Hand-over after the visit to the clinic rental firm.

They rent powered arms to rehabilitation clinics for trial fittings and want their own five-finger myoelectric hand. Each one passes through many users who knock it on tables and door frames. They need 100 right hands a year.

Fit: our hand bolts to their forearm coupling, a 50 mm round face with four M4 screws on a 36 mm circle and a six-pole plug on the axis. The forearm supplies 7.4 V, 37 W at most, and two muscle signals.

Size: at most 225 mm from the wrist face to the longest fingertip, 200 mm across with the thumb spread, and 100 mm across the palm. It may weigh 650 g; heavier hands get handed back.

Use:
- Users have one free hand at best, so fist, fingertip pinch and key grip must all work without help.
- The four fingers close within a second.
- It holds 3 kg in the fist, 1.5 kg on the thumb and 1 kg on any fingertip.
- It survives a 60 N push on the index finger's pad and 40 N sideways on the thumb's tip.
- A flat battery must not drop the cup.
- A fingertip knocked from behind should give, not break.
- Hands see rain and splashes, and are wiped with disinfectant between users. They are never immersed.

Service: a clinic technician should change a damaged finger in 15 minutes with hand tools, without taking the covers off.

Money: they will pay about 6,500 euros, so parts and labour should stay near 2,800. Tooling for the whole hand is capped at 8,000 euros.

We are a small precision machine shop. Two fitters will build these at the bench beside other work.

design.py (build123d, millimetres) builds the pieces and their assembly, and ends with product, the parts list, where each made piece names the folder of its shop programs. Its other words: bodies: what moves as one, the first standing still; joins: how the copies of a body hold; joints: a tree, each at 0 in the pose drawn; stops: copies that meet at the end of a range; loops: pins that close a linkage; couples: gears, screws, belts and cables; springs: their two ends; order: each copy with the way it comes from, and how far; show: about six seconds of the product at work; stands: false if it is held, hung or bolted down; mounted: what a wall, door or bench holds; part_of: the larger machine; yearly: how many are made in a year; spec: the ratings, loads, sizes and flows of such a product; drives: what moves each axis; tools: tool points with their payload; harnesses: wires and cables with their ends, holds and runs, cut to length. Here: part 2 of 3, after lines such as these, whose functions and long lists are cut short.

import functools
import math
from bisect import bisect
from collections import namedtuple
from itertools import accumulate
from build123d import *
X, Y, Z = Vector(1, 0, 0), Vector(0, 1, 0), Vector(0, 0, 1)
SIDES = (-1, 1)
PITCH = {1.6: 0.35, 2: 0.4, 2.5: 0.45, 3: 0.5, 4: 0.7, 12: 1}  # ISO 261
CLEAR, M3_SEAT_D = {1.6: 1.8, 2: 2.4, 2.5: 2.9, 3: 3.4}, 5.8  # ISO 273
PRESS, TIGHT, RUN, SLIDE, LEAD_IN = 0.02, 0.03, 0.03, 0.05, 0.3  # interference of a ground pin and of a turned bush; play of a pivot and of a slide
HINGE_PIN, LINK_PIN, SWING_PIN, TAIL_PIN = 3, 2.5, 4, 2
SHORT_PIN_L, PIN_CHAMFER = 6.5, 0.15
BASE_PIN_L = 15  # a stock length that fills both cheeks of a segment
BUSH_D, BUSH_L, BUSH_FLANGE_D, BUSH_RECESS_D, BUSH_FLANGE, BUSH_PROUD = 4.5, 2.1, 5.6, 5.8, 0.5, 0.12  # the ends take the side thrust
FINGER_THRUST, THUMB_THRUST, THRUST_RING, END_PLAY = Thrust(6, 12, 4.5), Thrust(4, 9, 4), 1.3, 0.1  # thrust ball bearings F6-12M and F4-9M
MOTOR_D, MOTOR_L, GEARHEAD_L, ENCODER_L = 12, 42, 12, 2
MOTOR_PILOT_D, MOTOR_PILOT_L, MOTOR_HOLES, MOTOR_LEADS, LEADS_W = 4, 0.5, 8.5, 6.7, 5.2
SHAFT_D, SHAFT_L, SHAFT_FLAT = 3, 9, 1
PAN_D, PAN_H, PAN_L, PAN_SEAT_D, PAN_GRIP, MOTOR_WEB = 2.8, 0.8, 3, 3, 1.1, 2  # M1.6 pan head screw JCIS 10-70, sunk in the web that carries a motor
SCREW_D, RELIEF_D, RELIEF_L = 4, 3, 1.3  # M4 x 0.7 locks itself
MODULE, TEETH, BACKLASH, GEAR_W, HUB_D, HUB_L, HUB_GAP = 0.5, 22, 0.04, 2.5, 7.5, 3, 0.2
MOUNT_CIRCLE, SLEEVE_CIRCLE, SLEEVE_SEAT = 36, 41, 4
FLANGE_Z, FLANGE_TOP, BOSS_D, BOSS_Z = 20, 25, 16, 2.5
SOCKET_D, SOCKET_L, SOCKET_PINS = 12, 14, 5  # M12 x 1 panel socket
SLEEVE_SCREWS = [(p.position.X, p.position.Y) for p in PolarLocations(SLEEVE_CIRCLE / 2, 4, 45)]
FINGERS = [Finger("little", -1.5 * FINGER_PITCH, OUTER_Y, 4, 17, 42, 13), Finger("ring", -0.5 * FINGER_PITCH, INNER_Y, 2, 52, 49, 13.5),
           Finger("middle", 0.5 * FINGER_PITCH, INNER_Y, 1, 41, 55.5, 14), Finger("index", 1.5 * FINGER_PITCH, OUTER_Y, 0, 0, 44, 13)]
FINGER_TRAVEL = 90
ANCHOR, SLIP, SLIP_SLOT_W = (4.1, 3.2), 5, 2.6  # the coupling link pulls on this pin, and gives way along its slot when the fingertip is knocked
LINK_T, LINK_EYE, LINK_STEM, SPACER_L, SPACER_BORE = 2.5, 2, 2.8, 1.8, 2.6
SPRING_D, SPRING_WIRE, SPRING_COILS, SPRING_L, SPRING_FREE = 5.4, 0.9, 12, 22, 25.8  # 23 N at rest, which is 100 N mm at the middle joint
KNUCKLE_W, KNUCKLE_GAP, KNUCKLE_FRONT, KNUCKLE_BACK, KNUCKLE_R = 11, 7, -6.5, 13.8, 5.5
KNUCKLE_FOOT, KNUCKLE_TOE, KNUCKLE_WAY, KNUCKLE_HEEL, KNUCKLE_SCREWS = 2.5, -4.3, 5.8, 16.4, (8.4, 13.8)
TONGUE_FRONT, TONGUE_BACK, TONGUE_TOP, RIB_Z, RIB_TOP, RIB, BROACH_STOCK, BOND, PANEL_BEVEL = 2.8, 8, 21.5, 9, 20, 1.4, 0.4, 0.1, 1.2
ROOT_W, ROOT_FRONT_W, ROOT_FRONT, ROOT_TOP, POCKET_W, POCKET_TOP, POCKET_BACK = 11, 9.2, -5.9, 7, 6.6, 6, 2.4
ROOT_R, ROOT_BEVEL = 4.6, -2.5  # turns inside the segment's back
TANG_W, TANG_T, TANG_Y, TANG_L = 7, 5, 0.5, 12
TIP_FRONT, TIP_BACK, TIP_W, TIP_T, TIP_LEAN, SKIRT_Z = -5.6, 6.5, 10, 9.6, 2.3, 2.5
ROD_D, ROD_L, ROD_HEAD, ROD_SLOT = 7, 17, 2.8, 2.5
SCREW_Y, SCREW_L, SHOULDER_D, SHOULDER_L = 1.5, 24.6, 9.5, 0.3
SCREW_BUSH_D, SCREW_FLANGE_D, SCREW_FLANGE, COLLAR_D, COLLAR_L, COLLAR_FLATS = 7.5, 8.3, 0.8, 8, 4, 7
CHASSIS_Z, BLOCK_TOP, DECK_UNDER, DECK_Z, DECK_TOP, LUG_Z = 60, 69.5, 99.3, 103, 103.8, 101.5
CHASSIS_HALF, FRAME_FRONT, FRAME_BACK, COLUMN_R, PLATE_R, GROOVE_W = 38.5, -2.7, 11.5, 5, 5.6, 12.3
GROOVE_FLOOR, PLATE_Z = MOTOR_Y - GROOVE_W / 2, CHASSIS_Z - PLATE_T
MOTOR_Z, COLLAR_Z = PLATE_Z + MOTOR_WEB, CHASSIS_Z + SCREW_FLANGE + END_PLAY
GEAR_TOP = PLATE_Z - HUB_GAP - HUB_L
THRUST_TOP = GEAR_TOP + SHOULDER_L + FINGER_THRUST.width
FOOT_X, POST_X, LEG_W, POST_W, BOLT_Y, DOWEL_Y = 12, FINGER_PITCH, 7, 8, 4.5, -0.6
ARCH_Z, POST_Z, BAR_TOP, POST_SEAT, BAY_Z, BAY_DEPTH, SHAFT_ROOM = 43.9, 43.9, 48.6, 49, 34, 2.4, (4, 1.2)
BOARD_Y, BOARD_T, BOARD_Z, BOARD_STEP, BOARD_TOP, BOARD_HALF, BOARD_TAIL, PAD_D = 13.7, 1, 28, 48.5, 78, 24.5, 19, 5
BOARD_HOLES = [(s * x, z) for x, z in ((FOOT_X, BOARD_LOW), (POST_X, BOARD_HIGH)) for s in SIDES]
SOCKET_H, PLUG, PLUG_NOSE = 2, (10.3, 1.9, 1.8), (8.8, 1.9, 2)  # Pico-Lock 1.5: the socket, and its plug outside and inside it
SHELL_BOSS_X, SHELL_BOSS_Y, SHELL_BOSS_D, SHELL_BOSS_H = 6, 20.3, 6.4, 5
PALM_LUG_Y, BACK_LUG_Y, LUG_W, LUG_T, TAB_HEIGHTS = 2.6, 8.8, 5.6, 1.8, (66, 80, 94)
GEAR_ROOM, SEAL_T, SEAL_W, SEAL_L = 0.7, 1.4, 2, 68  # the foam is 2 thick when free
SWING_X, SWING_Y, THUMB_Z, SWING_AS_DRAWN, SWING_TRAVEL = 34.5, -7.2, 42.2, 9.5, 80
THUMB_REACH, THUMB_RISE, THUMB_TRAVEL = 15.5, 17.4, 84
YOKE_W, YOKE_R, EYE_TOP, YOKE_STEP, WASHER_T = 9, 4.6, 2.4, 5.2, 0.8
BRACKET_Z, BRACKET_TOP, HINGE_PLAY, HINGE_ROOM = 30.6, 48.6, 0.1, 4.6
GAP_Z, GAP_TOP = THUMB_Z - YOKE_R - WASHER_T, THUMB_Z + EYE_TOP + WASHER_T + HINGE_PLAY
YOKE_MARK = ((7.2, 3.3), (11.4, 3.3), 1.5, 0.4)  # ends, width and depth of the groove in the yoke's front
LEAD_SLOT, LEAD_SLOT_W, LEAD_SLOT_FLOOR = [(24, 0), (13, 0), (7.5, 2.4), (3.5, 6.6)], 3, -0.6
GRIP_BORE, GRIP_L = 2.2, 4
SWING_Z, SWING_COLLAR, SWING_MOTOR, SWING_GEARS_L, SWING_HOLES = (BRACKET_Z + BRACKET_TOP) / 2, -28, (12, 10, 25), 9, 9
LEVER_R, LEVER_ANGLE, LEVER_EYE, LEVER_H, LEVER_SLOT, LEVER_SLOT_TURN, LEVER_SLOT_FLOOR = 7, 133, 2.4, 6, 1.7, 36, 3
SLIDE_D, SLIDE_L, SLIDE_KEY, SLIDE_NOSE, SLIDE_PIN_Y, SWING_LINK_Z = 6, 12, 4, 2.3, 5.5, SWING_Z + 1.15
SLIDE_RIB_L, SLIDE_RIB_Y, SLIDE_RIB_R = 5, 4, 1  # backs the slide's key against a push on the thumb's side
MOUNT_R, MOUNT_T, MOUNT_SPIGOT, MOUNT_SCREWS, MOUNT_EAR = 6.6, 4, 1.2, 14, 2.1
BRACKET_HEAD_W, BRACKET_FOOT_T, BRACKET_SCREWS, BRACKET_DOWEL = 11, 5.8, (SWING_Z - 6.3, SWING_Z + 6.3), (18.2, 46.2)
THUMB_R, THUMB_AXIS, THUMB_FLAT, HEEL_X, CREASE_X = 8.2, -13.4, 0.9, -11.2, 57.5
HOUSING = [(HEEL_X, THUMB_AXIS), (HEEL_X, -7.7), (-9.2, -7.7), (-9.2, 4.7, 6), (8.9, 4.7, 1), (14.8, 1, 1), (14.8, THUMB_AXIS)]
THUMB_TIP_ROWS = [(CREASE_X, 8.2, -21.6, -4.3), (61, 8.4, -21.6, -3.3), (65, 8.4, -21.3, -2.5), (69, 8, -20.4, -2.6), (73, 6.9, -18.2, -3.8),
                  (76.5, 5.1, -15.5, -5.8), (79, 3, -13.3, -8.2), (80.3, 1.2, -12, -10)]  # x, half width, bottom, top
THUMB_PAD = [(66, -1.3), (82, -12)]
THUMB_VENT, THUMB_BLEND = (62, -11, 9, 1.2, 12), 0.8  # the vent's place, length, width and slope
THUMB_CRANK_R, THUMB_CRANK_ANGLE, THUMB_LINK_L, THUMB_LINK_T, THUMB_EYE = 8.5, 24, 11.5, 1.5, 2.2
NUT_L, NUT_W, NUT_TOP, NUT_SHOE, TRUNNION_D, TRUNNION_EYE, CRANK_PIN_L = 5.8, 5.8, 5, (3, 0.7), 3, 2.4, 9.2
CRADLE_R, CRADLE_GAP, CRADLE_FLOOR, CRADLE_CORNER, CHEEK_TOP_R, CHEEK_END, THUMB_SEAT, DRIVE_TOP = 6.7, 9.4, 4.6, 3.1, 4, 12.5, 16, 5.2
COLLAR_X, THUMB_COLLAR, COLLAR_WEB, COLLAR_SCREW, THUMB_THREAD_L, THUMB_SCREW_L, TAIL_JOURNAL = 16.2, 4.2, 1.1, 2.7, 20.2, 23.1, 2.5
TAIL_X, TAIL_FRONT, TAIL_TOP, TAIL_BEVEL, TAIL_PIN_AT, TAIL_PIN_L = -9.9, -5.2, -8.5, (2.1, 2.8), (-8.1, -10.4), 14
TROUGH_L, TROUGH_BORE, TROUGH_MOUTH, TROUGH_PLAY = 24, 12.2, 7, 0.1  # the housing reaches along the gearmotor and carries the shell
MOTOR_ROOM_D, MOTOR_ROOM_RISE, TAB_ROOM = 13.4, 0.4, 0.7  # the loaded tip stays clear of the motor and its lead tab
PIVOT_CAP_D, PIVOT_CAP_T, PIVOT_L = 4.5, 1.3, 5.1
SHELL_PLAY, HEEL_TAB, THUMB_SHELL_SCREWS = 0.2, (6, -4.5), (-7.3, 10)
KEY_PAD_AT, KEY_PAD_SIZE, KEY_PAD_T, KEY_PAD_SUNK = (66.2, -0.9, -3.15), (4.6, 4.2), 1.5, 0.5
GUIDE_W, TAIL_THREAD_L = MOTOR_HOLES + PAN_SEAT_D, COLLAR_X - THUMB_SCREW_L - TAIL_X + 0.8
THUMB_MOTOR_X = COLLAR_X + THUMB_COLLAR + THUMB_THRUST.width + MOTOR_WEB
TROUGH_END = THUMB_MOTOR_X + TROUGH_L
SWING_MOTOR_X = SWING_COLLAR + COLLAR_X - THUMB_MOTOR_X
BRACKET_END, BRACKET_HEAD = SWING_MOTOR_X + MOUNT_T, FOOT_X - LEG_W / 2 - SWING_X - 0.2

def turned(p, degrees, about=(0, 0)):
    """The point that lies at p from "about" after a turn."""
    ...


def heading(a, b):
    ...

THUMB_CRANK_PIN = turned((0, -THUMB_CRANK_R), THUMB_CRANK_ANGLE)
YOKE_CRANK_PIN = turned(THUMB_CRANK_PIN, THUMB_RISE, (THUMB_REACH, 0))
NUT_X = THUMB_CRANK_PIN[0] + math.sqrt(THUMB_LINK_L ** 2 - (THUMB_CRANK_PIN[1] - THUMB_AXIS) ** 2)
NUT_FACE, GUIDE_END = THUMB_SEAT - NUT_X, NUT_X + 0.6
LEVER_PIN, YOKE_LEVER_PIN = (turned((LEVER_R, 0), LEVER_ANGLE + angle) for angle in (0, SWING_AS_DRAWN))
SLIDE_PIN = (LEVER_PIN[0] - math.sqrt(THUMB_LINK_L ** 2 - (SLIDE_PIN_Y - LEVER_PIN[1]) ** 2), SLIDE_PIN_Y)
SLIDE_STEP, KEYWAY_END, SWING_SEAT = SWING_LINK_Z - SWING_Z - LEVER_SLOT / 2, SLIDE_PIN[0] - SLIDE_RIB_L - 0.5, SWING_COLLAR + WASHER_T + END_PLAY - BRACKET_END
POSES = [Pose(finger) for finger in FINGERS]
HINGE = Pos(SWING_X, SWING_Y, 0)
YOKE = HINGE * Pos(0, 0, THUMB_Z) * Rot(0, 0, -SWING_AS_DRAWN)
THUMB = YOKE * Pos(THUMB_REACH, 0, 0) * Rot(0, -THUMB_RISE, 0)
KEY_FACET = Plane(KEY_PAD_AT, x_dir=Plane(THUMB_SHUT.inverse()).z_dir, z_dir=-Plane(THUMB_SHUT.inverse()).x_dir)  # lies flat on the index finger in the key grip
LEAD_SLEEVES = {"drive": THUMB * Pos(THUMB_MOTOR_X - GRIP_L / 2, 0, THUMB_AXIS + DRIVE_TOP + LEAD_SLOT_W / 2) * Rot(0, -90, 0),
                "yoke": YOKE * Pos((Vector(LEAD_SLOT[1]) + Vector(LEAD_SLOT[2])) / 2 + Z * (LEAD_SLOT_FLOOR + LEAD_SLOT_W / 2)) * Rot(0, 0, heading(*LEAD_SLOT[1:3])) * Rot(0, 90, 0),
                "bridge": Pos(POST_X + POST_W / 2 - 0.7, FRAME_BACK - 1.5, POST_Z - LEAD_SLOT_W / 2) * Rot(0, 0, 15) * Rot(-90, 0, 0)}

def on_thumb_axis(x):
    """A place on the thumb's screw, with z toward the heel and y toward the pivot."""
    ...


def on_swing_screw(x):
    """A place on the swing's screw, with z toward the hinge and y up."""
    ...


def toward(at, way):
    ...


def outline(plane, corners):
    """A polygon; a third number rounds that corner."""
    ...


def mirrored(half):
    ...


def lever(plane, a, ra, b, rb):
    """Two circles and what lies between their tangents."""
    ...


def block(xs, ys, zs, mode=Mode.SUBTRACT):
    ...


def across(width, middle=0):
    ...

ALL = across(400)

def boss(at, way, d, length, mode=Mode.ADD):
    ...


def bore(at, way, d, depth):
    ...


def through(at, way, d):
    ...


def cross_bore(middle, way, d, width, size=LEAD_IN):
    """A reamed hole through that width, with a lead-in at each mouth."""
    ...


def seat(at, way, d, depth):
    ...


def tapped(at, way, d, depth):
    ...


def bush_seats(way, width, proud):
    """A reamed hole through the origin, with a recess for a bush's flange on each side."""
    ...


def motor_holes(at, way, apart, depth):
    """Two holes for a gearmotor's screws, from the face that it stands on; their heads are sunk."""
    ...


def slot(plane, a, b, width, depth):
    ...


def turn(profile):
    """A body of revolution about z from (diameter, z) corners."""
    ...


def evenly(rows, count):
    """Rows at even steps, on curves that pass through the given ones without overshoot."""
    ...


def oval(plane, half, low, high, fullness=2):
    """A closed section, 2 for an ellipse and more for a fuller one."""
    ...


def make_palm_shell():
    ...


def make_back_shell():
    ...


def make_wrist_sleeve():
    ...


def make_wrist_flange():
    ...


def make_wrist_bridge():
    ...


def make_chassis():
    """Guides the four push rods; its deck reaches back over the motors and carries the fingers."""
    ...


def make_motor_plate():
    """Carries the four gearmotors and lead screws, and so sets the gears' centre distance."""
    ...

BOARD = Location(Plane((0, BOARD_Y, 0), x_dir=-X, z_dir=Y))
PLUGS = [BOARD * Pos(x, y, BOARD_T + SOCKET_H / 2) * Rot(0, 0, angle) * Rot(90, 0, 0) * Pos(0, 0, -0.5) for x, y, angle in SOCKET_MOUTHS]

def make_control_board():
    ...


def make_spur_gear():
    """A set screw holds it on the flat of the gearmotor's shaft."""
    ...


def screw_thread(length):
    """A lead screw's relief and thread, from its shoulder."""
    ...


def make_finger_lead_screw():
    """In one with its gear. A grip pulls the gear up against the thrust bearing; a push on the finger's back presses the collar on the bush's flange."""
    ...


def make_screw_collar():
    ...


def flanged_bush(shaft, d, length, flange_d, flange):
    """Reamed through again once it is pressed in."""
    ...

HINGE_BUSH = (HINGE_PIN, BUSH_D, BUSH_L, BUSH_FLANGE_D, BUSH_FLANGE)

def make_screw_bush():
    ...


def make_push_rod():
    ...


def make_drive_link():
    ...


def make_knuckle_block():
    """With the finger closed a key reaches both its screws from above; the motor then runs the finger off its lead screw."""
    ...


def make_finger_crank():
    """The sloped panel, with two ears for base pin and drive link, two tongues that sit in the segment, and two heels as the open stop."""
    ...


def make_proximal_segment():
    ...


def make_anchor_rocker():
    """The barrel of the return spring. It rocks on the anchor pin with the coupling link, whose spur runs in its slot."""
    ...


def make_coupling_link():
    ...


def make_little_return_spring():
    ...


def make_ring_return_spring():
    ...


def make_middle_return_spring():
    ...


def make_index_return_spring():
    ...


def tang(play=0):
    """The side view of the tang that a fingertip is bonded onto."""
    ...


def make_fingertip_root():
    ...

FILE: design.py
def fingertip(finger):
    half, length, cap = finger.width / 2, finger.length, 5.5
    front, back = across(TIP_T, -TIP_LEAN)
    rows = [(SKIRT_Z, half, TIP_FRONT, TIP_BACK, 2.7), (ROOT_TOP + 1, half, TIP_FRONT, TIP_BACK, 2.5), (0.45 * length, half - 0.9, -5.3, 5.3, 2.3), (length - 18, half - 1.2, -5.8, 5.2, 2.3),
            (length - 11, TIP_W / 2 + 0.2, front + 0.3, back + 0.6, 2.2), (length - cap, TIP_W / 2, front, back, 2.1)]  # height, half width, front, back, fullness
    rows = evenly(rows, round(length / 2))
    for angle in (20, 38, 54, 68, 80, 87):
        f, rise = turned((1, 0), angle)
        rows.append((length - cap + cap * rise, f * TIP_W / 2, *across(f * TIP_T, -TIP_LEAN), 2.1))
    with BuildPart() as part:
        loft([oval(Plane.XY.offset(z), *section) for z, *section in rows])
        with BuildSketch():  # all under the root's top goes but a skirt at the back
            Rectangle(30, 30)
            with Locations((0, ROOT_R + 2 * BOND)):
                Rectangle(TANG_W, 5, align=(Align.CENTER, Align.MIN), mode=Mode.SUBTRACT)
        extrude(amount=ROOT_TOP, mode=Mode.SUBTRACT)
        extrude(tang(2 * BOND), TANG_W / 2 + 2 * BOND, both=True, mode=Mode.SUBTRACT)
    return part.part


def make_little_fingertip():
    return fingertip(FINGERS[0])


def make_ring_fingertip():
    return fingertip(FINGERS[1])


def make_middle_fingertip():
    return fingertip(FINGERS[2])


def make_index_fingertip():
    return fingertip(FINGERS[3])


# Thumb
def make_thumb_bracket():
    """The fork of the swing hinge, on an arm that is bored for the swing's slide and the collar of its screw."""
    r, foot, head = YOKE_W / 2, FOOT_X - SWING_X, BRACKET_HEAD
    with BuildPart() as part:
        plan = [(0, r), (head, r), (head, BRACKET_HEAD_W / 2), (BRACKET_END, BRACKET_HEAD_W / 2), (BRACKET_END, -BRACKET_HEAD_W / 2), (head, -BRACKET_HEAD_W / 2), (head + 3, -r, 4.1), (0, -r)]
        extrude(outline(Plane.XY.offset(BRACKET_Z), plan), BRACKET_TOP - BRACKET_Z, Z)
        boss((0, 0, BRACKET_Z), Z, YOKE_W, BRACKET_TOP - BRACKET_Z)
        block((-HINGE_ROOM, 10), ALL, (GAP_Z, GAP_TOP))
        stop = Plane.XY.offset(GAP_Z).rotated((0, 0, LEVER_ANGLE))
        extrude(outline(stop, [(0, -10), (15, -10), (15, LEVER_EYE), (0, LEVER_EYE)]), GAP_TOP - GAP_Z, Z, mode=Mode.SUBTRACT)
        cross_bore((0, 0, SWING_Z), Z, SWING_PIN - PRESS, BRACKET_TOP - BRACKET_Z)
        seat((BRACKET_END, 0, SWING_Z), X, THUMB_THRUST.d + RUN, SWING_SEAT)
        through((0, 0, SWING_Z), X, SLIDE_D)
        slot(Plane.XZ.offset(-r), (KEYWAY_END, SWING_Z), (-HINGE_ROOM, SWING_Z), SLIDE_KEY, r)
        for z in BRACKET_SCREWS:
            through((foot, 0, z), Y, CLEAR[3])
            slot(Plane.XZ.offset(BRACKET_FOOT_T - r), (foot, z), (foot, 2 * z - SWING_Z), M3_SEAT_D, YOKE_W)
        seat((BRACKET_DOWEL[0] - SWING_X, r, BRACKET_DOWEL[1]), -Y, LINK_PIN + RUN, 5)
        for z in across(MOUNT_SCREWS, SWING_Z):
            tapped((BRACKET_END, 0, z), X, 2, 4.7)
    return part.part


def make_swing_mount():
    """Carries the swing's gearmotor, and shuts the screw's collar and its two washers in the bracket."""
    with BuildPart() as part:
        for s in SIDES:
            extrude(lever(Plane.XY, (0, 0), MOUNT_R, (0, s * MOUNT_SCREWS / 2), MOUNT_EAR), MOUNT_T, Z)
        boss((0, 0, MOUNT_T), Z, THUMB_THRUST.d - RUN, MOUNT_SPIGOT)
        through((0, 0, 0), Z, MOTOR_PILOT_D + RUN)
        bore((0, 0, MOTOR_WEB), Z, THUMB_THRUST.bore + 0.5, MOUNT_T)
        motor_holes((0, 0, 0), Z, X * SWING_HOLES, 2 * MOUNT_T)
        for y in across(MOUNT_SCREWS):
            through((0, y, 0), Z, CLEAR[2])
    return part.part


def make_swing_slide():
    key, top = SLIDE_KEY - 2 * SLIDE, SLIDE_PIN_Y + SLIDE_NOSE
    with BuildPart() as part:
        boss((SLIDE_NOSE, 0, 0), -X, SLIDE_D - SLIDE, SLIDE_L)
        extrude(outline(Plane.XY, [(SLIDE_NOSE, 0), (SLIDE_NOSE, top), (-SLIDE_NOSE, top), (-SLIDE_NOSE, SLIDE_RIB_Y, SLIDE_RIB_R), (-SLIDE_RIB_L, SLIDE_RIB_Y), (-SLIDE_RIB_L, 0)]),
                key / 2, both=True)
        block(ALL, (SLIDE_PIN_Y - TRUNNION_D, 10), (SLIDE_STEP, 10))
        boss((0, SLIDE_PIN_Y, SLIDE_STEP), Z, TRUNNION_D - SLIDE, key / 2 - SLIDE_STEP)
        through((0, 0, 0), X, SCREW_D)
    return part.part


def make_thumb_yoke():
    with BuildPart() as part:
        extrude(outline(Plane.XZ, [(0, -YOKE_R), (THUMB_REACH, -YOKE_R), (THUMB_REACH, YOKE_R), (YOKE_STEP, YOKE_R), (YOKE_STEP, EYE_TOP), (0, EYE_TOP)]), YOKE_W / 2, both=True)
        boss((0, 0, -YOKE_R), Z, YOKE_W, YOKE_R + EYE_TOP)
        boss((THUMB_REACH, -YOKE_W / 2, 0), Y, 2 * YOKE_R, YOKE_W)
        extrude(lever(Plane.XZ, (THUMB_REACH, 0), YOKE_R, YOKE_CRANK_PIN, THUMB_EYE), NUT_W / 2, both=True)
        with BuildSketch(Plane.XY.offset(-YOKE_R).rotated((0, 0, LEVER_ANGLE + SWING_AS_DRAWN))) as arm:
            Circle(YOKE_W / 2)
            with Locations((LEVER_R / 2, 0)):
                SlotCenterToCenter(LEVER_R, 2 * LEVER_EYE)
            fillet(arm.vertices().filter_by_position(Axis.X, 1, YOKE_W / 2), 1.6)
        extrude(amount=LEVER_H)
        fork = Plane.XY.offset(SWING_LINK_Z - THUMB_Z).rotated((0, 0, LEVER_ANGLE + SWING_AS_DRAWN + LEVER_SLOT_TURN))
        extrude(outline(fork, [(LEVER_SLOT_FLOOR, -10), (10, -10), (10, 10), (LEVER_SLOT_FLOOR, 10)]), LEVER_SLOT / 2, both=True, mode=Mode.SUBTRACT)
        for a, b in zip(LEAD_SLOT, LEAD_SLOT[1:]):
            slot(Plane.XY.offset(LEAD_SLOT_FLOOR), a, b, LEAD_SLOT_W, 10)
        slot(Plane.XZ.offset(YOKE_W / 2 - YOKE_MARK[3]), *YOKE_MARK)
        seat((*YOKE_LEVER_PIN, LEVER_H - YOKE_R), -Z, LINK_PIN - PRESS, LEVER_H)
        cross_bore((0, 0, (EYE_TOP - YOKE_R) / 2), Z, SWING_PIN + RUN, EYE_TOP + YOKE_R)
        cross_bore((THUMB_REACH, 0, 0), Y, HINGE_PIN - PRESS, YOKE_W)
        cross_bore((YOKE_CRANK_PIN[0], 0, YOKE_CRANK_PIN[1]), Y, LINK_PIN - PRESS, NUT_W)
    return part.part


def make_thumb_drive_housing():
    """The nut's shoe runs on its floor and the trunnions in the grooves of its cheeks; the channel's end wall is the open stop. Its trough takes the grip past the gearmotor."""
    with BuildPart() as part:
        boss((TAIL_X, 0, THUMB_AXIS), X, 2 * CRADLE_R, TROUGH_END - TAIL_X)
        block(ALL, ALL, (THUMB_AXIS + DRIVE_TOP, 0))
        bore((THUMB_MOTOR_X, 0, THUMB_AXIS), X, TROUGH_BORE, TROUGH_L)
        slot(Plane.XY.offset(THUMB_AXIS), (THUMB_MOTOR_X + TROUGH_MOUTH / 2 + TROUGH_PLAY, 0), (TROUGH_END, 0), TROUGH_MOUTH, DRIVE_TOP)  # blunts the trough's lips
        extrude(outline(Plane.XZ, [(TAIL_X, THUMB_AXIS), (CHEEK_END, THUMB_AXIS), (CHEEK_END, -1.5, 3), (6, CHEEK_TOP_R, 3), (-CHEEK_TOP_R, CHEEK_TOP_R, CHEEK_TOP_R),
                                   (-CHEEK_TOP_R, THUMB_AXIS + DRIVE_TOP, 4.1), (TAIL_X, THUMB_AXIS + DRIVE_TOP)]), CRADLE_R, both=True)
        extrude(outline(Plane.YZ.offset(THUMB_SEAT), mirrored([(CRADLE_GAP / 2, THUMB_AXIS - CRADLE_FLOOR, CRADLE_CORNER), (CRADLE_GAP / 2, 10)])), 30, -X, mode=Mode.SUBTRACT)
        slot(Plane.XY.offset(THUMB_AXIS - TRUNNION_D / 2), (TAIL_X, 0), (GUIDE_END, 0), GUIDE_W, TRUNNION_D)
        bore((THUMB_SEAT, 0, THUMB_AXIS), X, THUMB_THRUST.d + RUN, THUMB_MOTOR_X - MOTOR_WEB - THUMB_SEAT)
        seat((THUMB_MOTOR_X, 0, THUMB_AXIS), -X, MOTOR_PILOT_D + RUN, MOTOR_WEB)
        motor_holes((THUMB_MOTOR_X, 0, THUMB_AXIS), -X, Y * MOTOR_HOLES, THUMB_SEAT)
        bore((COLLAR_X + COLLAR_SCREW, 0, THUMB_AXIS), Z, CLEAR[2], CRADLE_R)  # way to the collar's set screw
        bush_seats(Y, 2 * CRADLE_R, 0)
        cross_bore((TAIL_PIN_AT[0], 0, TAIL_PIN_AT[1]), Y, TAIL_PIN + RUN, 2 * CRADLE_R)
        for x in THUMB_SHELL_SCREWS:
            bore((x, 0, THUMB_AXIS), -Z, 1.6, CRADLE_R)
    return part.part


def make_tail_bearing():
    """Carries the free end of the thumb's screw; its set screw takes up the end play, and a push on the thumb's back."""
    (run, drop), half = TAIL_BEVEL, CRADLE_GAP / 2 - SLIDE
    with BuildPart() as part:
        extrude(outline(Plane.YZ.offset(TAIL_X), mirrored([(half, THUMB_AXIS - CRADLE_FLOOR + RUN, CRADLE_CORNER + 0.1), (half, TAIL_TOP)])), TAIL_FRONT - TAIL_X, X)
        extrude(outline(Plane.XZ, [(TAIL_FRONT - run, TAIL_TOP), (TAIL_FRONT, TAIL_TOP), (TAIL_FRONT, TAIL_TOP - drop)]), half, both=True, mode=Mode.SUBTRACT)
        through((0, 0, THUMB_AXIS), X, TAIL_JOURNAL)
        bore((TAIL_X, 0, THUMB_AXIS), X, 3, TAIL_THREAD_L)
        seat((TAIL_PIN_AT[0], half, TAIL_PIN_AT[1]), -Y, TAIL_PIN + RUN, 2 * half)
    return part.part


THUMB_SCREW = (THUMB_THRUST.d - RUN, LEAD_IN - THUMB_COLLAR - THUMB_THRUST.width, TAIL_JOURNAL - SLIDE)  # collar, end of the sleeve, tail journal


def make_thumb_lead_screw():
    """For flexion and for swing. Its collar runs in the seat as a journal, and takes the gearmotor's shaft with a set screw on the flat."""
    collar, sleeve, tail = THUMB_SCREW
    with BuildPart() as part:
        turn([(0, -COLLAR_WEB), (SHAFT_D + RUN, -COLLAR_WEB), (SHAFT_D + RUN, sleeve), (THUMB_THRUST.bore, sleeve), (THUMB_THRUST.bore, -THUMB_COLLAR), (collar, -THUMB_COLLAR), (collar, 0),
              *screw_thread(THUMB_THREAD_L), (tail, THUMB_THREAD_L), (tail, THUMB_SCREW_L - PIN_CHAMFER), (tail - 2 * PIN_CHAMFER, THUMB_SCREW_L), (0, THUMB_SCREW_L)])
        bore((0, 0, -COLLAR_SCREW), Y, 2, collar)
    return part.part


def make_thumb_drive_nut():
    (shoe_w, shoe_h), length, span = NUT_SHOE, (NUT_FACE - NUT_L, NUT_FACE), GUIDE_W - 0.2
    with BuildPart() as part:
        block(length, across(NUT_W), (shoe_h - CRADLE_FLOOR, NUT_TOP), Mode.ADD)
        block(length, across(shoe_w), (PRESS - CRADLE_FLOOR, 0), Mode.ADD)
        boss((0, -span / 2, 0), Y, TRUNNION_D - SLIDE, span)
        through((0, 0, 0), X, SCREW_D)
    return part.part


THUMB_LINK_EYES = {0: LINK_PIN + RUN, THUMB_LINK_L: TRUNNION_D}


def make_thumb_link():
    with BuildPart() as part:
        extrude(lever(Plane.XY, (0, 0), THUMB_EYE, (THUMB_LINK_L, 0), TRUNNION_EYE), THUMB_LINK_T / 2, both=True)
        for x, d in THUMB_LINK_EYES.items():
            through((x, 0, 0), Z, d)
    return part.part


def make_thumb_crank_pin():
    return dowel(LINK_PIN, CRANK_PIN_L, PIN_CHAMFER)


def make_short_pin():
    return dowel(LINK_PIN, SHORT_PIN_L, PIN_CHAMFER)


def make_pivot_pin():
    return dowel(HINGE_PIN, PIVOT_L, LEAD_IN)


def make_pivot_cap():
    with BuildPart() as part:
        boss((0, 0, 0), Z, PIVOT_CAP_D, PIVOT_CAP_T)
    return part.part


def ring(bore_d, outer_d, length):
    with BuildPart() as part:
        turn([(bore_d, 0), (outer_d, 0), (outer_d, length), (bore_d, length)])
    return part.part


def make_bush():
    return flanged_bush(*HINGE_BUSH)


def make_link_spacer():
    return ring(SPACER_BORE, 2 * LINK_EYE, SPACER_L)


@functools.cache
def thumb_body():
    inside, middle, motor_end = CRADLE_R + SHELL_PLAY, THUMB_AXIS + SHELL_PLAY, THUMB_MOTOR_X + MOTOR_L + SHELL_PLAY
    with BuildPart() as tip:
        loft([oval(Plane.YZ.offset(x), half + 0.1, low - 0.1, high + 0.1, 2.06) for x, half, low, high in THUMB_TIP_ROWS])
        extrude(outline(Plane.XZ, [*THUMB_PAD, (THUMB_PAD[1][0], THUMB_PAD[0][1])]), 10, both=True, mode=Mode.SUBTRACT)
        fillet(tip.faces().filter_by(GeomType.PLANE).sort_by(Axis.Z)[-1].edges(), THUMB_BLEND)
    with BuildPart() as part:
        extrude(outline(Plane.XZ, HOUSING), THUMB_R, both=True)
        fillet(part.faces().filter_by(Axis.Y).edges().filter_by_position(Axis.Z, HOUSING[1][1] + 0.1, 10), THUMB_BLEND)
        extrude(lever(Plane.YZ.offset(HEEL_X), (0, THUMB_AXIS), THUMB_R, (0, THUMB_AXIS + THUMB_FLAT), THUMB_R), CREASE_X - HEEL_X, X)
        add(tip.part)
        # room for the drive and its leads, and holes for two screws underneath
        extrude(outline(Plane.XZ, [(HEEL_X, middle), (HEEL_X, 10), (8.4, 10), (8.4, 3.5), (13.5, 0.3), (13.5, middle)]), inside, both=True, mode=Mode.SUBTRACT)
        bore((HEEL_X, 0, middle), X, 2 * inside, THUMB_MOTOR_X - HEEL_X)
        with BuildSketch(Plane.YZ) as trough:  # two ledges rest on the trough's lips
            with Locations((0, THUMB_AXIS + TROUGH_PLAY)):
                Circle(CRADLE_R + TROUGH_PLAY)
                with Locations((0, DRIVE_TOP)):
                    Rectangle(2 * THUMB_R, THUMB_R, align=(Align.CENTER, Align.MIN), mode=Mode.SUBTRACT)
        extrude(trough.sketch, TROUGH_END, X, mode=Mode.SUBTRACT)
        bore((0, 0, middle), X, MOTOR_D + 2 * SHELL_PLAY, TROUGH_END)
        bore((TROUGH_END, 0, THUMB_AXIS + MOTOR_ROOM_RISE), X, MOTOR_ROOM_D, motor_end - TROUGH_END)
        block((motor_end - ENCODER_L - TAB_ROOM, motor_end), across(LEADS_W + 2 * TAB_ROOM), (THUMB_AXIS, THUMB_AXIS + DRIVE_TOP + LEAD_SLOT_W))
        with BuildSketch(Plane.YZ) as leads:
            with Locations((0, THUMB_AXIS + THUMB_FLAT)):
                Circle(DRIVE_TOP + LEAD_SLOT_W - THUMB_FLAT)
                Rectangle(LEADS_W + 2 * SHELL_PLAY, THUMB_R, align=(Align.CENTER, Align.MIN), mode=Mode.INTERSECT)
        extrude(leads.sketch, motor_end, X, mode=Mode.SUBTRACT)
        for x in THUMB_SHELL_SCREWS:
            bore((x, 0, THUMB_AXIS), -Z, CLEAR[1.6], THUMB_R)
            bore((x, 0, THUMB_AXIS - CRADLE_R - PAN_GRIP), -Z, PAN_D + 2 * SHELL_PLAY, PAN_H)
    return part.part


def key_pad(plane, play=0):
    with BuildSketch() as sketch:
        RectangleRounded(*(size + play for size in KEY_PAD_SIZE), 1.8)
    return plane * sketch.sketch


def make_thumb_shell():
    """One sleeve that slides over the drive from the tip; two grooves in its mouth keep the tail pin in place."""
    with BuildPart() as part:
        add(thumb_body())
        block((HEEL_X, HEEL_TAB[1] + SHELL_PLAY), across(HEEL_TAB[0] + 2 * SHELL_PLAY), (-30, THUMB_AXIS))
        block((HEEL_X, TAIL_PIN_AT[0] + TAIL_PIN), across(TAIL_PIN_L + 2 * SHELL_PLAY), across(TAIL_PIN + 4 * SHELL_PLAY, TAIL_PIN_AT[1]))
        through((0, 0, 0), Y, PIVOT_CAP_D + SHELL_PLAY)
        bore(KEY_PAD_AT, KEY_FACET.z_dir, 2 * THUMB_R, 3)
        extrude(key_pad(KEY_FACET, SHELL_PLAY), KEY_PAD_SUNK, -KEY_FACET.z_dir, mode=Mode.SUBTRACT)
        with BuildSketch(Plane.XZ):
            with Locations(THUMB_VENT[:2]):
                Ellipse(THUMB_VENT[2] / 2, THUMB_VENT[3] / 2, rotation=THUMB_VENT[4])
        extrude(amount=10, dir=Y, mode=Mode.SUBTRACT)
    return part.part


def make_thumb_heel():
    """Plugs the sleeve's mouth, and is screwed on by its tab; a piece of its own."""
    with BuildPart() as part:
        with Locations((HEEL_X - BOND, 0, THUMB_AXIS)):
            Sphere(THUMB_R)
        block((-30, HEEL_X - BOND), ALL, (-30, THUMB_AXIS), Mode.INTERSECT)
        mouth = Plane((HEEL_X - BOND, 0, THUMB_AXIS), x_dir=Y, z_dir=X)
        with BuildSketch(mouth):
            Circle(CRADLE_R)
            split(bisect_by=Plane.XZ)
            Rectangle(2 * CRADLE_R, HOUSING[1][1] - THUMB_AXIS, align=(Align.CENTER, Align.MIN))
        extrude(amount=TAIL_X - HEEL_X)
        with BuildSketch(mouth):
            Circle(THUMB_R)
            Circle(CRADLE_R, mode=Mode.SUBTRACT)
            Rectangle(HEEL_TAB[0], 2 * THUMB_R, align=(Align.CENTER, Align.MAX), mode=Mode.INTERSECT)
        extrude(amount=HEEL_TAB[1] - mouth.origin.X)
        bore((THUMB_SHELL_SCREWS[0], 0, THUMB_AXIS), -Z, CLEAR[1.6], THUMB_R)
        bore((THUMB_SHELL_SCREWS[0], 0, THUMB_AXIS - CRADLE_R - PAN_GRIP), -Z, PAN_D + 2 * SHELL_PLAY, PAN_H)
    return part.part


def make_key_pad():
    with BuildPart() as part:
        extrude(key_pad(Plane.XY), KEY_PAD_T, Z)
    return part.part


# Bought parts
def gearhead_nose(holes):
    boss((0, 0, 0), Z, MOTOR_PILOT_D, MOTOR_PILOT_L)
    bore((0, 0, -4), Z, SHAFT_D + RUN, 5)
    for x in across(holes):
        bore((x, 0, 0), -Z, 1.6, PAN_L)


def make_gearmotor():
    with BuildPart() as part:
        turn([(0, -MOTOR_L), (MOTOR_D, -MOTOR_L), (MOTOR_D, -GEARHEAD_L - 0.4), (MOTOR_D - 0.6, -GEARHEAD_L), (MOTOR_D, 0.4 - GEARHEAD_L), (MOTOR_D, 0), (0, 0)])
        block(across(LEADS_W), (0, MOTOR_LEADS + 0.6), (-MOTOR_L, ENCODER_L - MOTOR_L), Mode.ADD)
        gearhead_nose(MOTOR_HOLES)
    return part.part

def make_swing_gearmotor():
    wide, flat, length = SWING_MOTOR
    with BuildPart() as part:
        boss((0, 0, 0), -Z, wide, length)
        block(ALL, across(flat), ALL, Mode.INTERSECT)
        block(across(wide), across(flat), (-SWING_GEARS_L, 0), Mode.ADD)
        boss((0, 0, -length), -Z, 8, 3)  # encoder, and the tab for the leads
        block((0, MOTOR_LEADS), across(LEADS_W), (-length, ENCODER_L - length), Mode.ADD)
        gearhead_nose(SWING_HOLES)
    return part.part


def make_gearmotor_shaft():
    with BuildPart() as part:
        boss((0, 0, -3.9), Z, SHAFT_D, SHAFT_L + 3.9)
        block(ALL, (SHAFT_FLAT, 5), (MOTOR_PILOT_L, 20))
    return part.part


def make_wrist_socket():
    with BuildPart() as part:
        turn([(9, -1.5), (14, -1.5), (14, 0), (SOCKET_D, 0), (SOCKET_D, SOCKET_L), (0, SOCKET_L), (0, 6), (9, 6)])
        with PolarLocations(SOCKET_PINS / 2, 6):
            Cylinder(0.45, 6, align=(Align.CENTER, Align.CENTER, Align.MIN))
    return part.part


def make_motor_plug():
    with BuildPart() as part:
        Box(*PLUG, align=(Align.CENTER, Align.CENTER, Align.MIN))
        Box(*PLUG_NOSE, align=(Align.CENTER, Align.CENTER, Align.MAX))
    return part.part


def key_socket(top, flats, depth):
    with BuildSketch(Plane.XY.offset(top)) as hexagon:
        RegularPolygon(flats / 2, 6, major_radius=False)
    extrude(hexagon.sketch, -depth, mode=Mode.SUBTRACT)


@functools.cache
def cap_screw(d, length):
    head, key = {2: (3.8, 1.5), 2.5: (4.5, 2), 3: (5.5, 2.5)}[d]  # ISO 4762
    with BuildPart() as part:
        turn([(0, -length), (0.76 * d, -length), (d, 0.12 * d - length), (d, 0), (head, 0), (head, 0.9 * d), (head - 0.2 * d, d), (0, d)])
        key_socket(d, key, 0.55 * d)
    return part.part


@functools.cache
def set_screw(d, length):
    with BuildPart() as part:
        turn([(0, -length), (0.76 * d, -length), (d, 0.12 * d - length), (d, 0), (0, 0)])
        key_socket(0, {2: 0.9, 3: 1.5}[d], 0.4 * length)  # ISO 4026
    return part.part


@functools.cache
def dowel(d, length, edge=None):
    with BuildPart() as part:
        boss((0, 0, 0), Z, d, length)
        chamfer(part.edges().filter_by(GeomType.CIRCLE), edge or d / 10)  # ISO 2338
    return part.part


def pan_screw():
    with BuildPart() as part:
        turn([(0, -PAN_L), (1.2, -PAN_L), (1.6, 0.2 - PAN_L), (1.6, 0), (PAN_D, 0), (PAN_D, PAN_H - 0.3), (PAN_D - 0.6, PAN_H), (0, PAN_H)])
        for sizes in ((1.6, 0.4), (0.4, 1.6)):
            block(*map(across, sizes), (0.2, PAN_H))
    return part.part


def thrust_rings(size):
    """Shaft ring and housing ring; balls and cage are as one with the shaft ring."""
    return ring(size.bore, size.d - 0.2, size.width - THRUST_RING - 0.05), ring(size.bore + 0.2, size.d, THRUST_RING)


def from_x(x):
    return toward((x, 0, 0), X)


if __name__ == "__main__":
    knuckle, crank, segment, root = make_knuckle_block(), make_finger_crank(), make_proximal_segment(), make_fingertip_root()
    rocker, link, drive_link, rod = make_anchor_rocker(), make_coupling_link(), make_drive_link(), make_push_rod()
    lead_screw, collar, screw_bush, gear, motor, shaft = make_finger_lead_screw(), make_screw_collar(), make_screw_bush(), make_spur_gear(), make_gearmotor(), make_gearmotor_shaft()
    spacer, bush, thumb_screw, thumb_link, pivot_cap, small_screw = make_link_spacer(), make_bush(), make_thumb_lead_screw(), make_thumb_link(), make_pivot_cap(), pan_screw()
    (shaft_ring, housing_ring), thumb_rings = thrust_rings(FINGER_THRUST), thrust_rings(THUMB_THRUST)
    thrust_washer, insert, lead_sleeve, plug = ring(4.3, 9, WASHER_T), ring(2, 3, -3), ring(GRIP_BORE, LEAD_SLOT_W, GRIP_L), make_motor_plug()
    motors, swing_motor = [*(p.motor for p in POSES), on_thumb_axis(THUMB_MOTOR_X)], on_swing_screw(SWING_MOTOR_X)
    pinions = [p.pinion for p in POSES]
    thumb_screws = [on_thumb_axis(COLLAR_X), on_swing_screw(SWING_COLLAR)]
    assembly = Compound(children=[
        make_chassis(),  # Chassis-1
        make_motor_plate(),  # Motor plate-1
        make_wrist_bridge(),  # Wrist bridge-1
        make_wrist_flange(),  # Wrist flange-1
        make_wrist_sleeve(),  # Wrist sleeve-1
        Pos(0, 0, BOSS_Z) * make_wrist_socket(),  # Wrist socket-1
        BOARD * make_control_board(),  # Control board-1
        *[at * plug for at in PLUGS],  # Motor plug
        make_palm_shell(),  # Palm shell-1
        make_back_shell(),  # Back shell-1
        Pos(0, FRAME_BACK + SEAL_T / 2, (DECK_UNDER + LUG_Z) / 2) * Box(SEAL_L, SEAL_T, SEAL_W),  # Roof seal-1
        *[p.knuckle * knuckle for p in POSES],  # Knuckle block
        *[p.segment * crank for p in POSES],  # Finger crank
        *[p.segment * segment for p in POSES],  # Proximal segment
        *[p.tip * root for p in POSES],  # Fingertip root
        POSES[0].tip * make_little_fingertip(),  # Little fingertip-1
        POSES[1].tip * make_ring_fingertip(),  # Ring fingertip-1
        POSES[2].tip * make_middle_fingertip(),  # Middle fingertip-1
        POSES[3].tip * make_index_fingertip(),  # Index fingertip-1
        POSES[0].spring * make_little_return_spring(),  # Little return spring-1
        POSES[1].spring * make_ring_return_spring(),  # Ring return spring-1
        POSES[2].spring * make_middle_return_spring(),  # Middle return spring-1
        POSES[3].spring * make_index_return_spring(),  # Index return spring-1
        *[p.rocker * rocker for p in POSES],  # Anchor rocker
        *[p.link * link for p in POSES],  # Coupling link
        *[p.tip_pin * toward(X * s * (LINK_T / 2 + 0.08), X * s) * spacer for p in POSES for s in SIDES],  # Link spacer
        *[p.drive_link * drive_link for p in POSES],  # Drive link
        *[p.rod * rod for p in POSES],  # Push rod
        *[p.screw * Pos(0, 0, COLLAR_Z) * lead_screw for p in POSES],  # Finger lead screw
        *[p.screw * Pos(0, 0, COLLAR_Z) * collar for p in POSES],  # Screw collar
        *[p.screw * toward(Z * (CHASSIS_Z + SCREW_FLANGE), -Z) * screw_bush for p in POSES],  # Screw bush
        *[at * Pos(0, 0, MOTOR_WEB + HUB_GAP) * gear for at in pinions],  # Spur gear
        *[at * motor for at in motors],  # Gearmotor
        *[at * shaft for at in (*pinions, motors[4])],  # Gearmotor shaft
        swing_motor * make_swing_gearmotor(),  # Swing gearmotor-1
        swing_motor * shaft,  # Swing gearmotor shaft-1
        *[p.screw * Pos(0, 0, GEAR_TOP + SHOULDER_L) * shaft_ring for p in POSES],  # Thrust bearing shaft ring
        *[p.screw * Pos(0, 0, THRUST_TOP - THRUST_RING) * housing_ring for p in POSES],  # Thrust bearing housing ring
        on_thumb_axis(COLLAR_X + THUMB_COLLAR) * Rot(0, 180, 0) * thumb_rings[0],  # Thumb bearing shaft ring-1
        on_thumb_axis(THUMB_MOTOR_X - MOTOR_WEB) * thumb_rings[1],  # Thumb bearing housing ring-1
        HINGE * make_thumb_bracket(),  # Thumb bracket-1
        swing_motor * make_swing_mount(),  # Swing mount-1
        HINGE * Pos(SLIDE_PIN[0], 0, SWING_Z) * make_swing_slide(),  # Swing slide-1
        YOKE * make_thumb_yoke(),  # Thumb yoke-1
        THUMB * make_thumb_drive_housing(),  # Thumb drive housing-1
        THUMB * make_tail_bearing(),  # Tail bearing-1
        THUMB * make_thumb_shell(),  # Thumb shell-1
        THUMB * make_thumb_heel(),  # Thumb heel-1
        THUMB * Location(KEY_FACET.offset(-KEY_PAD_SUNK)) * make_key_pad(),  # Key pad-1
        *[at * thumb_screw for at in thumb_screws],  # Thumb lead screw
        THUMB * Pos(NUT_X, 0, THUMB_AXIS) * make_thumb_drive_nut(),  # Thumb drive nut-1
        *[THUMB * Pos(THUMB_CRANK_PIN[0], y, THUMB_CRANK_PIN[1]) * Rot(90, 0, heading(THUMB_CRANK_PIN, (NUT_X, THUMB_AXIS))) * thumb_link for y in across(YOKE_W - THUMB_LINK_T)],  # Thumb link
        HINGE * Pos(*LEVER_PIN, SWING_LINK_Z) * Rot(0, 0, heading(LEVER_PIN, SLIDE_PIN)) * thumb_link,  # Thumb link-3
        *[THUMB * toward(Y * s * CRADLE_R, -Y * s) * make_pivot_pin() for s in SIDES],  # Pivot pin
        *[THUMB * toward(Y * s * THUMB_R, -Y * s) * pivot_cap for s in SIDES],  # Pivot cap
        *[at * Pos(0, 0, -GRIP_L / 2) * lead_sleeve for at in LEAD_SLEEVES.values()],  # Lead sleeve
        HINGE * Pos(0, 0, BRACKET_Z) * dowel(SWING_PIN, BRACKET_TOP - BRACKET_Z),  # Swing pin-1
        HINGE * Pos(*LEVER_PIN, THUMB_Z - YOKE_R) * dowel(LINK_PIN, LEVER_H),  # Lever pin-1
        THUMB * toward((TAIL_PIN_AT[0], -TAIL_PIN_L / 2, TAIL_PIN_AT[1]), Y) * dowel(TAIL_PIN, TAIL_PIN_L),  # Tail pin-1
        *[HINGE * Pos(0, 0, z) * thrust_washer for z in (GAP_Z, THUMB_Z + EYE_TOP)],  # Thrust washer
        *[thumb_screws[1] * Pos(0, 0, z) * thrust_washer for z in (0, -THUMB_COLLAR - WASHER_T)],  # Thrust washer
        *[p.knuckle * toward(X * s * (KNUCKLE_W / 2 + BUSH_PROUD), -X * s) * bush for p in POSES for s in SIDES],  # Bush
        *[p.tip * toward(X * s * (ROOT_W / 2 + BUSH_PROUD), -X * s) * bush for p in POSES for s in SIDES],  # Bush
        *[THUMB * toward(Y * s * CRADLE_R, -Y * s) * bush for s in SIDES],  # Bush
        *[p.segment * from_x(-BASE_PIN_L / 2) * dowel(HINGE_PIN, BASE_PIN_L) for p in POSES],  # Base pin
        *[p.tip * from_x(-8) * dowel(HINGE_PIN, 16) for p in POSES],  # Middle pin
        *[at * from_x(-5) * dowel(LINK_PIN, 10) for p in POSES for at in (p.rocker, p.tip_pin)],  # Long pin
        *[at * from_x(-SHORT_PIN_L / 2) * make_short_pin() for p in POSES for at in (p.drive_link, p.rod)],  # Short pin
        THUMB * toward((THUMB_CRANK_PIN[0], -CRANK_PIN_L / 2, THUMB_CRANK_PIN[1]), Y) * make_thumb_crank_pin(),  # Thumb crank pin-1
        *[Pos(s * POST_X, DOWEL_Y, CHASSIS_Z - 8) * dowel(LINK_PIN, 12) for s in SIDES],  # Chassis dowel
        *[Pos(s * FOOT_X, DOWEL_Y, FLANGE_TOP - 4) * dowel(LINK_PIN, 8) for s in SIDES],  # Bridge dowel
        toward((BRACKET_DOWEL[0], FRAME_FRONT - 4.5, BRACKET_DOWEL[1]), Y) * dowel(LINK_PIN, 8),  # Bridge dowel-3
        *[Pos(f.x, f.y + y, DECK_Z + KNUCKLE_FOOT) * cap_screw(2.5, 6) for f in FINGERS for y in KNUCKLE_SCREWS],  # Knuckle screw
        *[at * Pos(x, 0, PAN_GRIP) * small_screw for at in motors for x in across(MOTOR_HOLES)],  # Motor screw
        *[swing_motor * Pos(x, 0, PAN_GRIP) * small_screw for x in across(SWING_HOLES)],  # Motor screw
        *[THUMB * toward((x, 0, THUMB_AXIS - CRADLE_R - PAN_GRIP), -Z) * small_screw for x in THUMB_SHELL_SCREWS],  # Thumb shell screw
        *[swing_motor * toward(Y * y, -Z) * cap_screw(2, 8) for y in across(MOUNT_SCREWS)],  # Mount screw
        toward((0, BOLT_Y, PLATE_Z), -Z) * cap_screw(3, 10),  # Plate screw-1
        *[toward((s * POST_X, BOLT_Y, POST_SEAT), -Z) * cap_screw(3, 16) for s in SIDES],  # Post screw
        *[toward((s * FOOT_X, BOLT_Y, FLANGE_Z), -Z) * cap_screw(3, 10) for s in SIDES],  # Frame screw
        *[toward((FOOT_X, FRAME_FRONT - BRACKET_FOOT_T, z), -Y) * cap_screw(3, 10) for z in BRACKET_SCREWS],  # Frame screw
        *[toward((x, y, SLEEVE_SEAT), -Z) * cap_screw(3, 20) for x, y in SLEEVE_SCREWS],  # Sleeve screw
        *[toward((x, BOARD_Y + BOARD_T, z), Y) * cap_screw(2, 5) for x, z in BOARD_HOLES],  # Board screw
        *[Pos(s * POST_X, y, LUG_Z + LUG_T) * cap_screw(2, 5) for y in (PALM_LUG_Y, BACK_LUG_Y) for s in SIDES],  # Lug screw
        *[toward((s * SHELL_BOSS_X, side * SHELL_BOSS_Y, FLANGE_TOP), -Z) * insert for side in SIDES for s in SIDES],  # Insert
        *[toward((s * SHELL_BOSS_X, side * SHELL_BOSS_Y, FLANGE_Z), -Z) * cap_screw(2, 8) for side in SIDES for s in SIDES],  # Shell screw
        *[at * toward((0, SHAFT_FLAT + 3, MOTOR_WEB + HUB_GAP + HUB_L / 2), Y) * set_screw(2, 3) for at in pinions],  # Set screw
        *[at * toward((0, SHAFT_FLAT + 3, -COLLAR_SCREW), Y) * set_screw(2, 3) for at in thumb_screws],  # Set screw
        on_thumb_axis(TAIL_X) * set_screw(3, 3),  # Tail screw-1
    ])


def copies(piece, *numbers):
    return [f"{piece}-{n}" for n in numbers]


def point(place, *local):
    return [round(v, 4) for v in (place * Pos(*local or (0, 0, 0))).position]


def way(place, *local):
    return [round(v, 6) for v in (place * Pos(*local)).position - place.position]


def put(names, coming_from=None, travel=30, **more):
    return {"put": [names] if isinstance(names, str) else names, **({"from": list(coming_from), "travel": travel} if coming_from else {}), **more}


def hinge(name, on, moves, place, axis=X, **more):
    return {"name": name, "type": "hinge", "on": on, "moves": moves, "at": point(place), "axis": list(axis), **more}


def slide(*words, **more):
    return {**hinge(*words, **more), "type": "slide"}


def thread(male, d, start, end):
    return {"male": male, "d": d, "pitch": PITCH[d], "from": list(start), "to": list(end)}


# A356 is heat-treated to T6 by the foundry, and 420 is bought as tempered bar of 600 MPa yield
WHITE, POLISHED, STEEL = "#e6e4ea paint", "chrome", "stainless steel"
MADE = {
    "Chassis": ("aluminium 7075-T6", "black anodised aluminium"), "Motor plate": ("aluminium 7075-T6", "aluminium"), "Wrist bridge": ("aluminium 6061-T6", "black anodised aluminium"),
    "Wrist flange": ("aluminium 6061-T6", "black anodised aluminium"), "Wrist sleeve": ("aluminium 6061-T6", WHITE), "Control board": ("FR4", "green plastic"),
    "Palm shell": ("PA12", WHITE), "Back shell": ("PA12", WHITE), "Thumb shell": ("PA12", WHITE), "Thumb heel": ("PA12", WHITE), "Key pad": ("rubber NBR", "#e6e4ea plastic"),
    **{f"{f.name.title()} fingertip": ("PA12", WHITE) for f in FINGERS}, **{f"{f.name.title()} return spring": ("spring steel", "zinc steel") for f in FINGERS},
    "Knuckle block": ("aluminium 7075-T6", "polished aluminium"), "Finger crank": ("aluminium 7075-T6", "polished aluminium"), "Proximal segment": ("aluminium A356", WHITE),
    "Fingertip root": ("aluminium 7075-T6", WHITE), "Anchor rocker": ("aluminium 7075-T6", "black anodised aluminium"), "Coupling link": ("stainless spring steel 301", POLISHED),
    "Link spacer": ("stainless steel 303", POLISHED), "Drive link": ("stainless spring steel 301", POLISHED), "Push rod": ("phosphor bronze", "bronze"), "Short pin": ("stainless steel 420", STEEL),
    "Finger lead screw": ("stainless steel 420", STEEL), "Screw collar": ("stainless steel 420", STEEL), "Screw bush": ("phosphor bronze", "bronze"), "Spur gear": ("brass C360", "brass"),
    "Thumb bracket": ("aluminium 7075-T6", "polished aluminium"), "Swing mount": ("aluminium 6061-T6", "aluminium"), "Swing slide": ("phosphor bronze", "bronze"),
    "Thumb yoke": ("stainless steel 420", POLISHED), "Thumb drive housing": ("aluminium 7075-T6", "grey anodised aluminium"), "Tail bearing": ("phosphor bronze", "bronze"),
    "Thumb lead screw": ("stainless steel 420", STEEL), "Thumb drive nut": ("phosphor bronze", "bronze"), "Thumb link": ("stainless spring steel 301", STEEL),
    "Pivot pin": ("stainless steel 420", STEEL), "Pivot cap": ("stainless steel 303", STEEL), "Thumb crank pin": ("stainless steel 420", STEEL), "Bush": ("phosphor bronze", "bronze"),
}
GEARMOTOR = "coreless DC gear motor 12 mm with a 28 mm motor, 7.4 V 4 W 14500 rpm, 14:1, 0.13 N m peak, with encoder"
SWING_GEARMOTOR = "micro metal DC gear motor N20, 7.4 V 1 W 890 rpm, 30:1, 0.04 N m at stall, with encoder"
BOUGHT = {
    "Gearmotor": {"bought": GEARMOTOR, "finish": "steel", "grams": 21, "threads": [thread(False, 1.6, (x, 0, 0), (x, 0, -PAN_L)) for x in across(MOTOR_HOLES)]},
    "Gearmotor shaft": {"bought": GEARMOTOR, "finish": "steel", "grams": 0.6},
    "Swing gearmotor": {"bought": SWING_GEARMOTOR, "finish": "steel", "grams": 10, "threads": [thread(False, 1.6, (x, 0, 0), (x, 0, -PAN_L)) for x in across(SWING_HOLES)]},
    "Swing gearmotor shaft": {"bought": SWING_GEARMOTOR, "finish": "steel", "grams": 0.6},
    "Wrist socket": {"bought": "push-pull panel socket, 6 poles, 7 A, M12x1", "finish": "nickel", "grams": 6, "threads": [thread(True, SOCKET_D, (0, 0, 0), (0, 0, SOCKET_L))]},
    **{f"{name} bearing {ring_} ring": {"bought": f"thrust ball bearing F{size.bore}-{size.d}M {size.bore}x{size.d}x{size.width}", "material": "bearing steel 100Cr6", "finish": "steel"}
       for name, size in (("Thrust", FINGER_THRUST), ("Thumb", THUMB_THRUST)) for ring_ in ("shaft", "housing")},
    **{name: {"bought": "pan head screw JCIS 10-70 M1.6x3", "material": "stainless steel 304", "finish": STEEL, "threads": [thread(True, 1.6, (0, 0, 0), (0, 0, -PAN_L))]}
       for name in ("Motor screw", "Thumb shell screw")},
    "Motor plug": {"bought": "Pico-Lock 1.5 crimp housing 504051-0601", "material": "PA6", "finish": "black plastic"},
    "Lead sleeve": {"bought": "silicone cable sleeve 2.2x3x4", "material": "silicone", "finish": "black rubber"},
    "Roof seal": {"bought": "self-adhesive closed-cell EPDM foam tape 2x2", "material": "foam", "finish": "black rubber"},
    "Base pin": {"bought": f"ISO2338 {HINGE_PIN}x{BASE_PIN_L}", "finish": "blackened steel"}, "Thrust washer": {"bought": "NYLON M4", "finish": "black plastic"},
    **{name: {"bought": size} for name, size in {
        "Swing pin": "ISO2338 4x18", "Middle pin": "ISO2338 3x16", "Long pin": "ISO2338 2.5x10", "Lever pin": "ISO2338 2.5x6", "Tail pin": "ISO2338 2x14", "Chassis dowel": "ISO2338 2.5x12",
        "Bridge dowel": "ISO2338 2.5x8", "Knuckle screw": "ISO4762 M2.5x6", "Mount screw": "ISO4762 M2x8", "Plate screw": "ISO4762 M3x10", "Post screw": "ISO4762 M3x16",
        "Frame screw": "ISO4762 M3x10", "Sleeve screw": "ISO4762 M3x20", "Board screw": "ISO4762 M2x5", "Lug screw": "ISO4762 M2x5", "Insert": "INSERT M2x3", "Shell screw": "ISO4762 M2x8",
        "Set screw": "ISO4026 M2x3", "Tail screw": "ISO4026 M3x3"}.items()},
}
pieces = {**{name: {"folder": name.lower().replace(" ", "_"), "material": material, "finish": finish} for name, (material, finish) in MADE.items()}, **BOUGHT}
pieces["Finger lead screw"]["threads"] = [thread(True, SCREW_D, (0, 0, RELIEF_L), (0, 0, SCREW_L))]
pieces["Thumb lead screw"]["threads"] = [thread(True, SCREW_D, (0, 0, RELIEF_L), (0, 0, THUMB_THREAD_L))]
pieces["Push rod"]["threads"] = [thread(False, SCREW_D, (0, 0, -ROD_L), (0, 0, -ROD_SLOT))]
pieces["Screw collar"]["threads"] = [thread(False, SCREW_D, (0, 0, 0), (0, 0, COLLAR_L))]
pieces["Thumb drive nut"]["threads"] = [thread(False, SCREW_D, (NUT_FACE - NUT_L, 0, 0), (NUT_FACE, 0, 0))]
pieces["Swing slide"]["threads"] = [thread(False, SCREW_D, (SLIDE_NOSE - SLIDE_L, 0, 0), (SLIDE_NOSE, 0, 0))]

TURNS = -360 / PITCH[SCREW_D]
bodies, joins, joints, loops, couples, stops, drives, springs = {"palm": ["Chassis-1"]}, [], [], [], [], [], [], []
drive_steps, finger_steps = [put("Motor plate-1"), put(copies("Screw bush", 1, 2, 3, 4), Z)], []
for n, (f, p) in enumerate(zip(FINGERS, POSES), 1):
    name, pair, up, down = f.name, (2 * n - 1, 2 * n), way(p.rocker, *Z), way(p.rocker, *-Z)
    block_, crank_, segment_, root_, rocker_, link_, drive_link_, rod_, screw_, collar_, base_pin, middle_pin, motor_, shaft_, gear_, set_screw_ = (f"{piece}-{n}" for piece in (
        "Knuckle block", "Finger crank", "Proximal segment", "Fingertip root", "Anchor rocker", "Coupling link", "Drive link", "Push rod", "Finger lead screw",
        "Screw collar", "Base pin", "Middle pin", "Gearmotor", "Gearmotor shaft", "Spur gear", "Set screw"))
    tip_, spring_ = f"{name.title()} fingertip-1", f"{name.title()} return spring-1"
    (anchor_pin, tip_pin), (crank_pin, rod_pin) = copies("Long pin", *pair), copies("Short pin", *pair)
    base_bushes, tip_bushes = copies("Bush", *pair), copies("Bush", 2 * n + 7, 2 * n + 8)
    spacers, thrust = copies("Link spacer", *pair), [f"Thrust bearing shaft ring-{n}", f"Thrust bearing housing ring-{n}"]
    bodies |= {f"{name} segment": [segment_, crank_, base_pin, middle_pin, crank_pin], f"{name} tip": [root_, tip_, tip_pin, *tip_bushes, *spacers], f"{name} link": [link_],
               f"{name} rocker": [rocker_, spring_], f"{name} drive link": [drive_link_], f"{name} rod": [rod_, rod_pin],
               f"{name} screw": [screw_, collar_, thrust[0]], f"{name} motor shaft": [shaft_, gear_, set_screw_]}
    joins += [[a, b, "press"] for b, pressed in {block_: base_bushes, segment_: [base_pin, middle_pin], root_: tip_bushes, rod_: [rod_pin],
                                                 "Motor plate-1": [f"Screw bush-{n}"]}.items() for a in pressed]
    joins += [[tip_, root_, "glue"]]  # the tang carries the load; the glue takes up its play
    joins += [[crank_pin, crank_, "glue"], [anchor_pin, block_, "glue"], [tip_pin, root_, "glue"]]  # retaining compound: a press would leave these thin eyes under stress
    joints += [hinge(f"{name} base", "palm", f"{name} segment", p.segment, range=[-f.base, FINGER_TRAVEL - f.base], after={f"{name} slip": -p.slip}),
               hinge(f"{name} middle", f"{name} segment", f"{name} tip", p.tip),
               hinge(f"{name} anchor", "palm", f"{name} rocker", p.rocker),
               slide(f"{name} slip", f"{name} rocker", f"{name} link", p.rocker, down, range=[-p.slip, SLIP - p.slip], after={f"{name} base": -f.base}),
               hinge(f"{name} crank pin", f"{name} segment", f"{name} drive link", p.drive_link), slide(f"{name} stroke", "palm", f"{name} rod", p.rod, Z),
               hinge(f"{name} screw", "palm", f"{name} screw", p.screw * Pos(0, 0, CHASSIS_Z), Z), hinge(f"{name} motor", "palm", f"{name} motor shaft", p.motor, Z)]
    loops += [{"between": [f"{name} link", f"{name} tip"], "at": point(p.tip_pin), "axis": list(X)}, {"between": [f"{name} drive link", f"{name} rod"], "at": point(p.rod), "axis": list(X)}]
    couples += [{"follows": f"{name} screw", "drive": f"{name} stroke", "ratio": TURNS, "between": [screw_, rod_]},
                {"follows": f"{name} motor", "drive": f"{name} screw", "ratio": -1, "between": [gear_, screw_]}]
    stops += [*({"joint": f"{name} slip", "at": end - p.slip, "between": [link_, anchor_pin]} for end in (0, SLIP)), {"joint": f"{name} base", "at": -f.base, "between": [crank_, block_]}]
    springs += [{"copy": spring_, "from": [f"{name} rocker", point(p.spring)], "to": [f"{name} link", point(p.spring, 0, 0, SPRING_L - p.slip)]}]
    drives += [{"joint": f"{name} base", "by": [motor_, shaft_], "rated": 1.2, "peak": 2, "speed": 118}]  # the peak falls to 1.7 when open and to 1.4 in a fist
    drive_steps += [{"group": f"{name} screw", "steps": [put(screw_), put(thrust, Z, 40)]}, put(f"@{name} screw", -Z, 40), put(collar_, Z)]
    finger_steps += [
        {"group": f"{name} knuckle", "steps": [put(block_), put(base_bushes[0], -X), put(base_bushes[1], X)]},
        {"group": f"{name} crank", "steps": [put(rod_), put(drive_link_, Z), put(rod_pin, X), put(crank_, Z), put(crank_pin, X)]},
        {"group": f"{name} root", "steps": [put(root_), put(tip_bushes[0], -X), put(tip_bushes[1], X), put(link_, down), put(spacers, down), put(tip_pin, X)]},
        put(f"@{name} knuckle", Z), put(copies("Knuckle screw", *pair), Z), put(f"@{name} crank", Z, 50), put(rocker_, Y), put(spring_, up), put(segment_, way(p.segment, *Z), 40),
        put(f"@{name} root", up, 45), put(anchor_pin, X, aside={segment_: way(p.segment, 0, 0, 9)}),  # the segment is held up, clear of the pin
        put(base_pin, X), put(middle_pin, X), put(tip_, way(p.tip, *Z))]
for n, p in enumerate(POSES, 1):
    drive_steps += [put([f"Gearmotor-{n}", f"Gearmotor shaft-{n}"], Z), put(copies("Motor screw", 2 * n - 1, 2 * n), -Z), put(f"Spur gear-{n}", -Z), put(f"Set screw-{n}", way(p.pinion, *Y))]

THUMB_OUT, THUMB_IN, THUMB_UP, THUMB_DOWN, THUMB_BACK, THUMB_FRONT = (way(THUMB, *v) for v in (X, -X, Z, -Z, Y, -Y))
thumb_links, thumb_bearing = copies("Thumb link", 1, 2), ["Thumb bearing shaft ring-1", "Thumb bearing housing ring-1"]
